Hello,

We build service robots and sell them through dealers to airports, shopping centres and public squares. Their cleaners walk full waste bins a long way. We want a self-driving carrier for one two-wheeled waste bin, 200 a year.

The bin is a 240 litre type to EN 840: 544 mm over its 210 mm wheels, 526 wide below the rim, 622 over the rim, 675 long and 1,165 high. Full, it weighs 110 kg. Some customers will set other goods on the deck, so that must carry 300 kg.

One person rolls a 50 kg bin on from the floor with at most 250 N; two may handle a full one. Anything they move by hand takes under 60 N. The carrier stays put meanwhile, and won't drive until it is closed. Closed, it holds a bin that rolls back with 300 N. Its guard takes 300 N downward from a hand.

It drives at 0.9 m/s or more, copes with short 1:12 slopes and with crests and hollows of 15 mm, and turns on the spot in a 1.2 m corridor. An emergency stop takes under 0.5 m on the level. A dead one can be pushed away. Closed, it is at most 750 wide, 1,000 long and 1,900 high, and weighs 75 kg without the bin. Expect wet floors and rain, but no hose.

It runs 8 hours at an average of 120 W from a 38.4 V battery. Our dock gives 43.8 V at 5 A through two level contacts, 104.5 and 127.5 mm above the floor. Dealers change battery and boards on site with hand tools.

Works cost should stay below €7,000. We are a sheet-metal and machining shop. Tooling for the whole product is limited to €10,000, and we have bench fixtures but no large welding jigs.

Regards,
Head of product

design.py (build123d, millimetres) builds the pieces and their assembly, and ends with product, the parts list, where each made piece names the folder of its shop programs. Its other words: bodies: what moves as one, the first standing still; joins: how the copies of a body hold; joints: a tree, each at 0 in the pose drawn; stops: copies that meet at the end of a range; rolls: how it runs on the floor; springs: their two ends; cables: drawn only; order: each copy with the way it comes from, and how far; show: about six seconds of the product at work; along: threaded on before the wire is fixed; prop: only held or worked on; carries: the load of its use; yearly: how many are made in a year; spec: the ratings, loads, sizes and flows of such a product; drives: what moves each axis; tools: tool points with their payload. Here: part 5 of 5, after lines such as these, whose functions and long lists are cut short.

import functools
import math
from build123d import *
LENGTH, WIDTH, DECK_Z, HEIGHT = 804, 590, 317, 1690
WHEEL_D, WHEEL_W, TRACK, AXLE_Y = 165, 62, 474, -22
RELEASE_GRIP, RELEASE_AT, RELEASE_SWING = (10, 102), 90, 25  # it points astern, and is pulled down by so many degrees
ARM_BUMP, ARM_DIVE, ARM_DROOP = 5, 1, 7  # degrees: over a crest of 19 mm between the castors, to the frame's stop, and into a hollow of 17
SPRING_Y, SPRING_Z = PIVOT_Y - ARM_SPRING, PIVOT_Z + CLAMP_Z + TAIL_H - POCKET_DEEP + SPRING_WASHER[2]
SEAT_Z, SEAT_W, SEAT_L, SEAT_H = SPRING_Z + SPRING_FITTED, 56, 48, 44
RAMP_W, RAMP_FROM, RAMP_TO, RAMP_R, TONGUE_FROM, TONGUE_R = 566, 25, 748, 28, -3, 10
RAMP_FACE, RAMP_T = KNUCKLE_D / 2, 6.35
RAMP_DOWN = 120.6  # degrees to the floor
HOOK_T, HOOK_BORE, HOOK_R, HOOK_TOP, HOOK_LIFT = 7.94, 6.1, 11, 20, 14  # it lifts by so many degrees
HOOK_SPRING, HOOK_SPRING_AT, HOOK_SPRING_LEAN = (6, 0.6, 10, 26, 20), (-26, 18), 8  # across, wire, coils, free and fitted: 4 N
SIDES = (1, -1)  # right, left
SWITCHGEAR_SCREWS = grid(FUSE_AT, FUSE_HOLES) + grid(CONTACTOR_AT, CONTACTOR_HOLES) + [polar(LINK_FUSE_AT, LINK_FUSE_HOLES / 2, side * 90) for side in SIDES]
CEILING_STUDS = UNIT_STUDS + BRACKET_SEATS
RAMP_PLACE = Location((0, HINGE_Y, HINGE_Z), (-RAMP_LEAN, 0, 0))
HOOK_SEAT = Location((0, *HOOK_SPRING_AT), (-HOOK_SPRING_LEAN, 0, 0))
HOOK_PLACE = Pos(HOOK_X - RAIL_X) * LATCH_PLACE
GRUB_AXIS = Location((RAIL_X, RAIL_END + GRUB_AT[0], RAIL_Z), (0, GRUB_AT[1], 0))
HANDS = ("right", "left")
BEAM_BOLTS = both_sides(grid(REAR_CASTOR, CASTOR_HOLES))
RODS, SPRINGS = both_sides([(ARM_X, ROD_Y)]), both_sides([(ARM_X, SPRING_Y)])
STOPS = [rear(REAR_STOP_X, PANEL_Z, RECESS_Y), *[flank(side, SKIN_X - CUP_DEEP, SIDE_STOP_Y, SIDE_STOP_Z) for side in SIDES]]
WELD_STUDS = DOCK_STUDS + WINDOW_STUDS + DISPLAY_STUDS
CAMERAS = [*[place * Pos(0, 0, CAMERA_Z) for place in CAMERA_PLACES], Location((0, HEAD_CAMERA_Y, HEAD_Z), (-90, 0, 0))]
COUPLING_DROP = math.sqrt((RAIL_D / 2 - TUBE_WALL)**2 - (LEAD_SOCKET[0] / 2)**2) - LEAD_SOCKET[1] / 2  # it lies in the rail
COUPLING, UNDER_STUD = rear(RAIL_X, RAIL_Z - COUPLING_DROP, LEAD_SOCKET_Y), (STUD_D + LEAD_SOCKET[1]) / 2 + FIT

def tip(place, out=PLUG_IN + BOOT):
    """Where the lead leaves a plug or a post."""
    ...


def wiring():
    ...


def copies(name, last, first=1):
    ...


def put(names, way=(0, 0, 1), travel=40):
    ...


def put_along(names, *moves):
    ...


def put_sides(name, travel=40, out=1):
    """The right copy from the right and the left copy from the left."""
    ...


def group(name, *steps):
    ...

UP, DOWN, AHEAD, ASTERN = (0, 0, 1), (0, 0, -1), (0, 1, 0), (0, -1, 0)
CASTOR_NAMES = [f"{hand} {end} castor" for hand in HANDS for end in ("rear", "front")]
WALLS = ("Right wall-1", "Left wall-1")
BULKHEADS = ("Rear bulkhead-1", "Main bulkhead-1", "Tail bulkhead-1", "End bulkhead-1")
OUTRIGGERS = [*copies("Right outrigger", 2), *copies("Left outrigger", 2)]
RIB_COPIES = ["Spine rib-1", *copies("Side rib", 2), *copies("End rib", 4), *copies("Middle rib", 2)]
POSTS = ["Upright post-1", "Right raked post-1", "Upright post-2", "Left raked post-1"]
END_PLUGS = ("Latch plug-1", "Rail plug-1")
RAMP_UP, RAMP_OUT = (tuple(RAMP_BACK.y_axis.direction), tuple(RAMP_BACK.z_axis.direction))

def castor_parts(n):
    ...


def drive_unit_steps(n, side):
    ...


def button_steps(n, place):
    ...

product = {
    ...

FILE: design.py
    "stops": [
        *[{"joint": f"{hand} {joint}", "at": angle, "between": [f"{moving}-{n}", f"{fixed}-{n}"]} for n, hand in enumerate(HANDS, 1) for joint, angle, moving, fixed in (
            ("castor arm", -ARM_BUMP, "Spring washer", "Bump sleeve"), ("castor arm", ARM_DIVE, "Castor pad", "Castor buffer"),
            ("arm", 0, "Swing arm", "Castor pad"), ("arm", ARM_DROOP, "Swing arm", "Droop washer"),
            ("release", 0, "Release lever", "Brake body"), ("release", RELEASE_SWING, "Release lever", "Brake body"))],
        *[{"joint": "catch", "at": angle, "between": ["Latch hook-1", "Hook stop-1"]} for angle in (0, HOOK_LIFT)],
        {"joint": "ramp", "at": 0, "between": ["Ramp plate-1", "Latch block-1"]},  # the floor ends its way down
    ],
    "springs": [*[{"copy": f"Spring-{n}", "from": [f"{hand} arm", [x, y, SPRING_Z]], "to": ["base", [x, y, SEAT_Z]]} for n, (hand, (x, y)) in enumerate(zip(HANDS, SPRINGS), 1)],
                {"copy": "Latch spring-1", "from": ["catch", list(tip(HOOK_PLACE * HOOK_SEAT, 0))], "to": ["base", list(tip(HOOK_PLACE * HOOK_SEAT, HOOK_SPRING[4]))]}],
    "rolls": {"along": list(AHEAD), "wheels": [*[[f"{hand} wheel", f"Tyre-{n}"] for n, hand in enumerate(HANDS, 1)], *[[f"{name} wheel", f"Castor wheel-{n}"] for n, name in enumerate(CASTOR_NAMES, 1)]]},
    "drives": [{"joint": f"{hand} wheel", "by": [f"Motor stator-{n}", f"Motor magnets-{n}"], "rated": 15, "peak": 36, "speed": 700, "brake": True} for n, hand in enumerate(HANDS, 1)],
    "tools": [{"on": "Hatch-1", "at": [0, AXLE_Y, DECK_Z], "payload_kg": 300}],
    "carries": [{"on": ["Deck plate-1", "Hatch-1"], "newtons": 2950}],
    # Rails
    #   38.4 V, 50 A fuse: battery plug, fuse, contactor and wheel controller on 6 mm2 leads; each motor takes 8 A at rated torque and 20 A at peak.
    #       The battery's plug is the isolator, and is pulled before any other work.
    #   38.4 V, 1 A fuse beside the contactor, fed from its output on 6 mm2: the thin lead by which the board charges and measures the wheel controller.
    #   38.4 V, 10 A fuse on the board: from the main fuse on 6 mm2 leads and an XT60 plug. The dock's strips and the socket charge
    #       at 43.8 V 5 A through a diode each, so that both are dead when bare.
    #   24 V 1 A twice, from the wheel controller: each brake's coil, 10 W to lift and 3 W to hold.
    #   12 V 3 A, first converter: computer 15 W, and through it three cameras 6 W, screen 5 W, speaker 3 W and the service ports.
    #   12 V 3 A, second converter: router 3 W and through it both lidars 12 W, contactor coil 4 W, four lights 8 W, the power button's ring, the ramp's switch.
    #   5 V 0.5 A: controller, CAN, inertial sensor, display, call receiver, two dock eyes.
    # Drivers and inputs
    #   Each motor has three leads to its channel of the wheel controller: the phases on 2.5 mm2 cores and a 30 A plug; encoder,
    #       Hall sensors and thermistor in a screened lead; the brake's coil and the switch of its hand release, which bars driving while the lever is down.
    #   When the wheel controller loses its enable, it slows the robot at 1.3 m/s2, which leaves the rear castors on a level floor, and then closes
    #       the brakes (stop category 1). If it loses its supply they close at once.
    #   It takes its orders from the board by CAN, and the board from the computer by a serial lead. The battery's gauge reports on the same bus.
    #   Each stop button opens two loops, and the computer stays on. One feeds the contactor's coil, which 20 mF on the board hold in for the 0.8 s
    #       of that stop. The other starts at the ramp's switch and ends at the wheel controller's enable, so the robot stays braked while its ramp is open.
    #   The board charges the wheel controller through a relay and 68 ohms before it closes the contactor. It reads both loops and the
    #       voltage behind the contactor, and won't start if they disagree.
    #   The power button switches both converters on. Each light has its header, and each side its transistor.
    "cables": wiring(),
    "order": [
        group("ceiling", put("Slot ceiling-1"), put(["Slot wall-1", *copies("Ceiling stud", len(CEILING_STUDS))], DOWN)),
        *[group(f"wall {n}", put(wall), put(copies("Apron nut", 2 * n, 2 * n - 1), DOWN)) for n, wall in enumerate(WALLS, 1)],
        group("floor", put("Tub floor-1"), put([*copies("Switchgear nut", len(SWITCHGEAR_SCREWS)), *copies("Tray nut", 4)], DOWN)),
        group("pivot", put("Pivot tube-1"), *put_sides("Pivot pin")),
        group("top", put("Top plate-1"), put([*copies("Deck nut", 10), *copies("Hatch nut", 6)], DOWN)),
        put("@wall 2"), put("@floor", (1, 0, 0)), put(list(BULKHEADS), (1, 0, 0)), put("@wall 1", (1, 0, 0)), put("@pivot", (1, 0, 0), 360), put("Front beam-1", (1, 0, 0), 360),
        *put_sides("Spring seat"), put("@ceiling", AHEAD, 300), put("Castor beam-1", DOWN, 100),
        *[step for n, side in enumerate((1, 1, -1, -1), 1) for step in (
            group(f"outrigger {n}", put(OUTRIGGERS[n - 1]), put(f"Cover nut-{n}", DOWN)), put(f"@outrigger {n}", (side, 0, 0), 170), put(f"Corner rib-{n}", (side, 0, 0), 170))],
        put("@top"), put(copies("Grommet", 2), (1, 0, 0), 20), put(copies("Grommet", 4, 3), (-1, 0, 0), 20), put(copies("Edge trim", 3), ASTERN, 15), put("Edge trim-4", AHEAD, 15),
        put(castor_parts(1), DOWN), put(castor_parts(3), DOWN), put(copies("Castor screw", len(BEAM_BOLTS)), DOWN, 25), put_along(copies("Castor nut", len(BEAM_BOLTS)), (0, 0, 35), (0, -100, 0)),
        # The springs go in at their free length with each rocker's tail swung down, and it is jacked up until the rod is screwed to its seat
        put(copies("Castor buffer", 2), DOWN), *drive_unit_steps(1, 1), *drive_unit_steps(2, -1),
        put("Apron-1", AHEAD, 350), put(copies("Apron screw", 4), UP, 20),
        *[group(f"camera {n}", put(f"Camera bracket-{n}"), put(f"Depth camera-{n}", CAMERAS[n - 1].y_axis.direction), put(copies("Camera screw", 2 * n, 2 * n - 1), -CAMERAS[n - 1].y_axis.direction)) for n in (1, 2)],
        put("@camera 1", UP, 80), put("@camera 2", UP, 80), put("Slot lidar-1", UP, 160), put(copies("Ceiling nut", len(CEILING_STUDS), 7), UP, 15),
        *[put_along(names, (0, 0, 15), (0, -70, 0), (0, 0, 120)) for names in ("Router-1", copies("Ceiling nut", 6, 5), copies("Data plug", 14, 10))],
        group("dock", put("Dock block-1"), put([*copies("Charging strip", 2), *copies("Dock eye", 2)], ASTERN), put([*copies("Strip screw", 4), *copies("Barrel nut", 2), *copies("Ring terminal", 2)], AHEAD),
              put(copies("Terminal screw", 2), AHEAD)),
        group("window", put("Radio window-1"), put(["Speaker-1", "Call receiver-1", "Antenna-1"], AHEAD), put(copies("Window screw", 6), AHEAD)),
        group("stay", put("Cover stay-1"), put(copies("Stay nut", 2))),
        group("cover", put("Cover-1"), put("@stay", AHEAD), put([*copies("Rear shelf", 2), *copies("Front shelf", 2)], DOWN, 250), put([*copies("Rear light wall", 2), *copies("Front light wall", 2)]),
              put(["Button box-1", *copies("Weld stud", len(WELD_STUDS))], AHEAD, 110), *put_sides("Button cup", out=-1),
              put(copies("Pane tape", 2), ASTERN), put(copies("Camera pane", 2), ASTERN), put("@dock", AHEAD, 18), put("@window", AHEAD, 110), put(["Display-1", "Service ports-1"], AHEAD), put(copies("Panel nut", len(WELD_STUDS)), AHEAD, 110),
              put([*copies("Port screw", 2), "Charge socket-1"], ASTERN), put(["Power button-1", "Power key-1"], ASTERN, 70), put(["Barrel nut-3", "Power nut-1", *copies("Panel plug", 3)], AHEAD, 110),
              *[step for n, place in enumerate(STOPS, 1) for step in button_steps(n, place)],
              put([*copies("Rear light", 2), *copies("Front light", 2)]), put([*copies("Rear lens", 2), *copies("Front lens", 2)]), put(copies("Lens screw", 8), DOWN, 15)),
        # For service, the cover, the front sensors and the rail's screws need the deck lifted: ten screws hold it, with rail and ramp on it
        put("@cover", UP, 280), put(copies("Cover screw", 4)), put(copies("Cover screw", 6, 5), DOWN, 20),
        group("head", put("Head shell-1"), put(["Lidar base-1", "Lidar window-1", "Lidar cap-1"]), put(copies("Lidar screw", 4), DOWN)),
        # The screen is plugged in just off its plate, and the slack of its lead goes into the bay
        group("screen", put(["Screen-1", "Screen glass-1", "Screen gasket-1"]), put_along("Screen plug-1", (0, 0, -15), (0, -40, 0))),
        group("rail", put("Mast-1"), put("Mast foot-1", DOWN), put("Head floor-1"), put("Screen plate-1", AHEAD), *put_sides("Rail half"), put(POSTS, DOWN), put(copies("Post foot", 4), DOWN),
              put([*copies("Brace", 2), *END_PLUGS], ASTERN), *put_sides("Chain"), *put_sides("Chain stud", 60),
              put("Cord grip-2"), put("Cord grip-3", AHEAD), put("@screen", AHEAD), put(copies("Screen screw", 4), ASTERN, 15),
              put("Depth camera-3", DOWN), put(copies("Camera screw", 6, 5)), put("@head"), put(copies("Head screw", 4), DOWN)),
        # The mast's leads are drawn through first, and the split grip closes round them; they unplug under the hatch. So is the lead for the
        # ramp's switch, plugs and all, by a tape from the right rail's open end, where its socket then waits
        group("deck", put("Deck plate-1"), put(["Deck rim-1", "Drip lip-1"], DOWN), put("@rail"), put(copies("Post washer", 4), DOWN),
              put([*copies("Post screw", 4), *copies("Mast screw", 4), "Cord grip-1"], DOWN), put("Rim seal-1", DOWN)),
        put("@deck"), put(copies("Deck screw", 10)),
        # What follows goes in, and comes out for service, through the hatch
        put(["Fuse holder-1", "Contactor-1", "Link fuse-1", "Battery pad-1"], UP, 280), put(copies("Switchgear screw", len(SWITCHGEAR_SCREWS))), put("Battery-1", UP, 280),
        group("tray", put("Electronics tray-1"), put([*copies("Standoff", 6), *copies("Tray stud", 4)], DOWN), put(["Battery pad-2", "Battery band-1"], DOWN, 220),
              put(["Control board-1", "Wheel controller-1"]), put([*copies("Board screw", 6), *copies("Drive nut", 4)])),
        put("@tray", UP, 280), put(copies("Tray screw", 4), UP, 15), *put_sides("Phase plug", 15),
        *[put(copies("Drive plug", 4)[i::2], (side, 0, 0), 15) for i, side in enumerate(SIDES)], put(copies("Drive plug", 6, 5)), put_along(["Gauge plug-1", "Battery plug-1"], (0, -50, 0), (0, 0, 180)),
        put("Computer-1", UP, 160), put([*copies("Ceiling nut", 4), *copies("Data plug", 9)], UP, 15),
        group("hatch", put("Hatch-1"), put("Hatch seal-1")), put("@hatch"), put(copies("Hatch screw", 6)),
        put_along(["Bin-1", "Bin lid-1", "Bin axle-1", *copies("Bin wheel", 2)], (0, 0, 10), (0, -750, 0)),
        *[group(f"lug {n}", put(f"Hinge lug-{n}"), put(f"Hinge bush-{n}", (-side, 0, 0))) for n, side in enumerate(SIDES, 1)],
        group("ramp", put("Knuckle-1"), *put_sides("Hinge stub"), put("Ramp plate-1", AHEAD), *[put(rib_copy, RAMP_OUT) for rib_copy in RIB_COPIES],
              put("Tube plug-1", RAMP_UP, 20), put("Tube plug-2", -Vector(RAMP_UP), 20), put("@lug 1", (1, 0, 0)), put("@lug 2", (-1, 0, 0))),
        put("@ramp", ASTERN, 100), put(copies("Lug screw", 4), UP, 20),
        group("latch", put("Latch block-1"), put("Latch hook-1", (-1, 0, 0)), put(["Hook screw-1", "Hook stop-1"], (-1, 0, 0)), put("Ramp switch-1", (1, 0, 0)), put(copies("Switch screw", 2), (1, 0, 0))),
        put("Latch spring-1", -(HOOK_PLACE * HOOK_SEAT).z_axis.direction, 25), put_along("@latch", (0, 0, -1.5), (60, 0, 0)), put(copies("Latch screw", 2), DOWN, 60),
        # The switch's contacts go up through their hole and out of the rail's end, and are clipped into their plug there; the coupling is pushed in under the chain's stud
        group("coupling", put("Switch socket-1"), put("Switch plug-1", ASTERN)), put_along("@coupling", (0, 0, COUPLING_DROP - UNDER_STUD), (0, -140, 0)),
        put("Rail cap-1", ASTERN, 15), put("Grub screw-1", GRUB_AXIS.z_axis.direction),
    ],
    "show": [
        {"light": True, "seconds": 0.3},
        {"move": {f"{name} swivel": 180 for name in CASTOR_NAMES[::2]}, "seconds": 0.2},
        {"move": {"roll": 700}, "seconds": 1.3},
        {"move": {"catch": HOOK_LIFT}, "seconds": 0.2},
        {"move": {"ramp": RAMP_DOWN}, "seconds": 1.2},
        {"move": {"lid": 100}, "seconds": 0.8},
        {"move": {"lid": 0, "ramp": 0}, "seconds": 1.2},
        {"move": {"catch": 0, **{f"{name} swivel": 180 * (i % 2) for i, name in enumerate(CASTOR_NAMES)}}, "seconds": 0.4},
        {"move": {"roll": 0}, "seconds": 1.3},
    ],
    "spec": {"size": [None, None, HEIGHT], "grams": 75000, "volts": 38.4, "watts": 120, "run_hours": 8,
             "loads": [{"on": "Ramp plate-1", "newtons": 300, "way": list(ASTERN), "at": list((RAMP_PLACE * Pos(0, RAMP_FACE + RAMP_T, RAMP_TO - RAMP_R)).position)}]},  # a full bin that rolls back
}
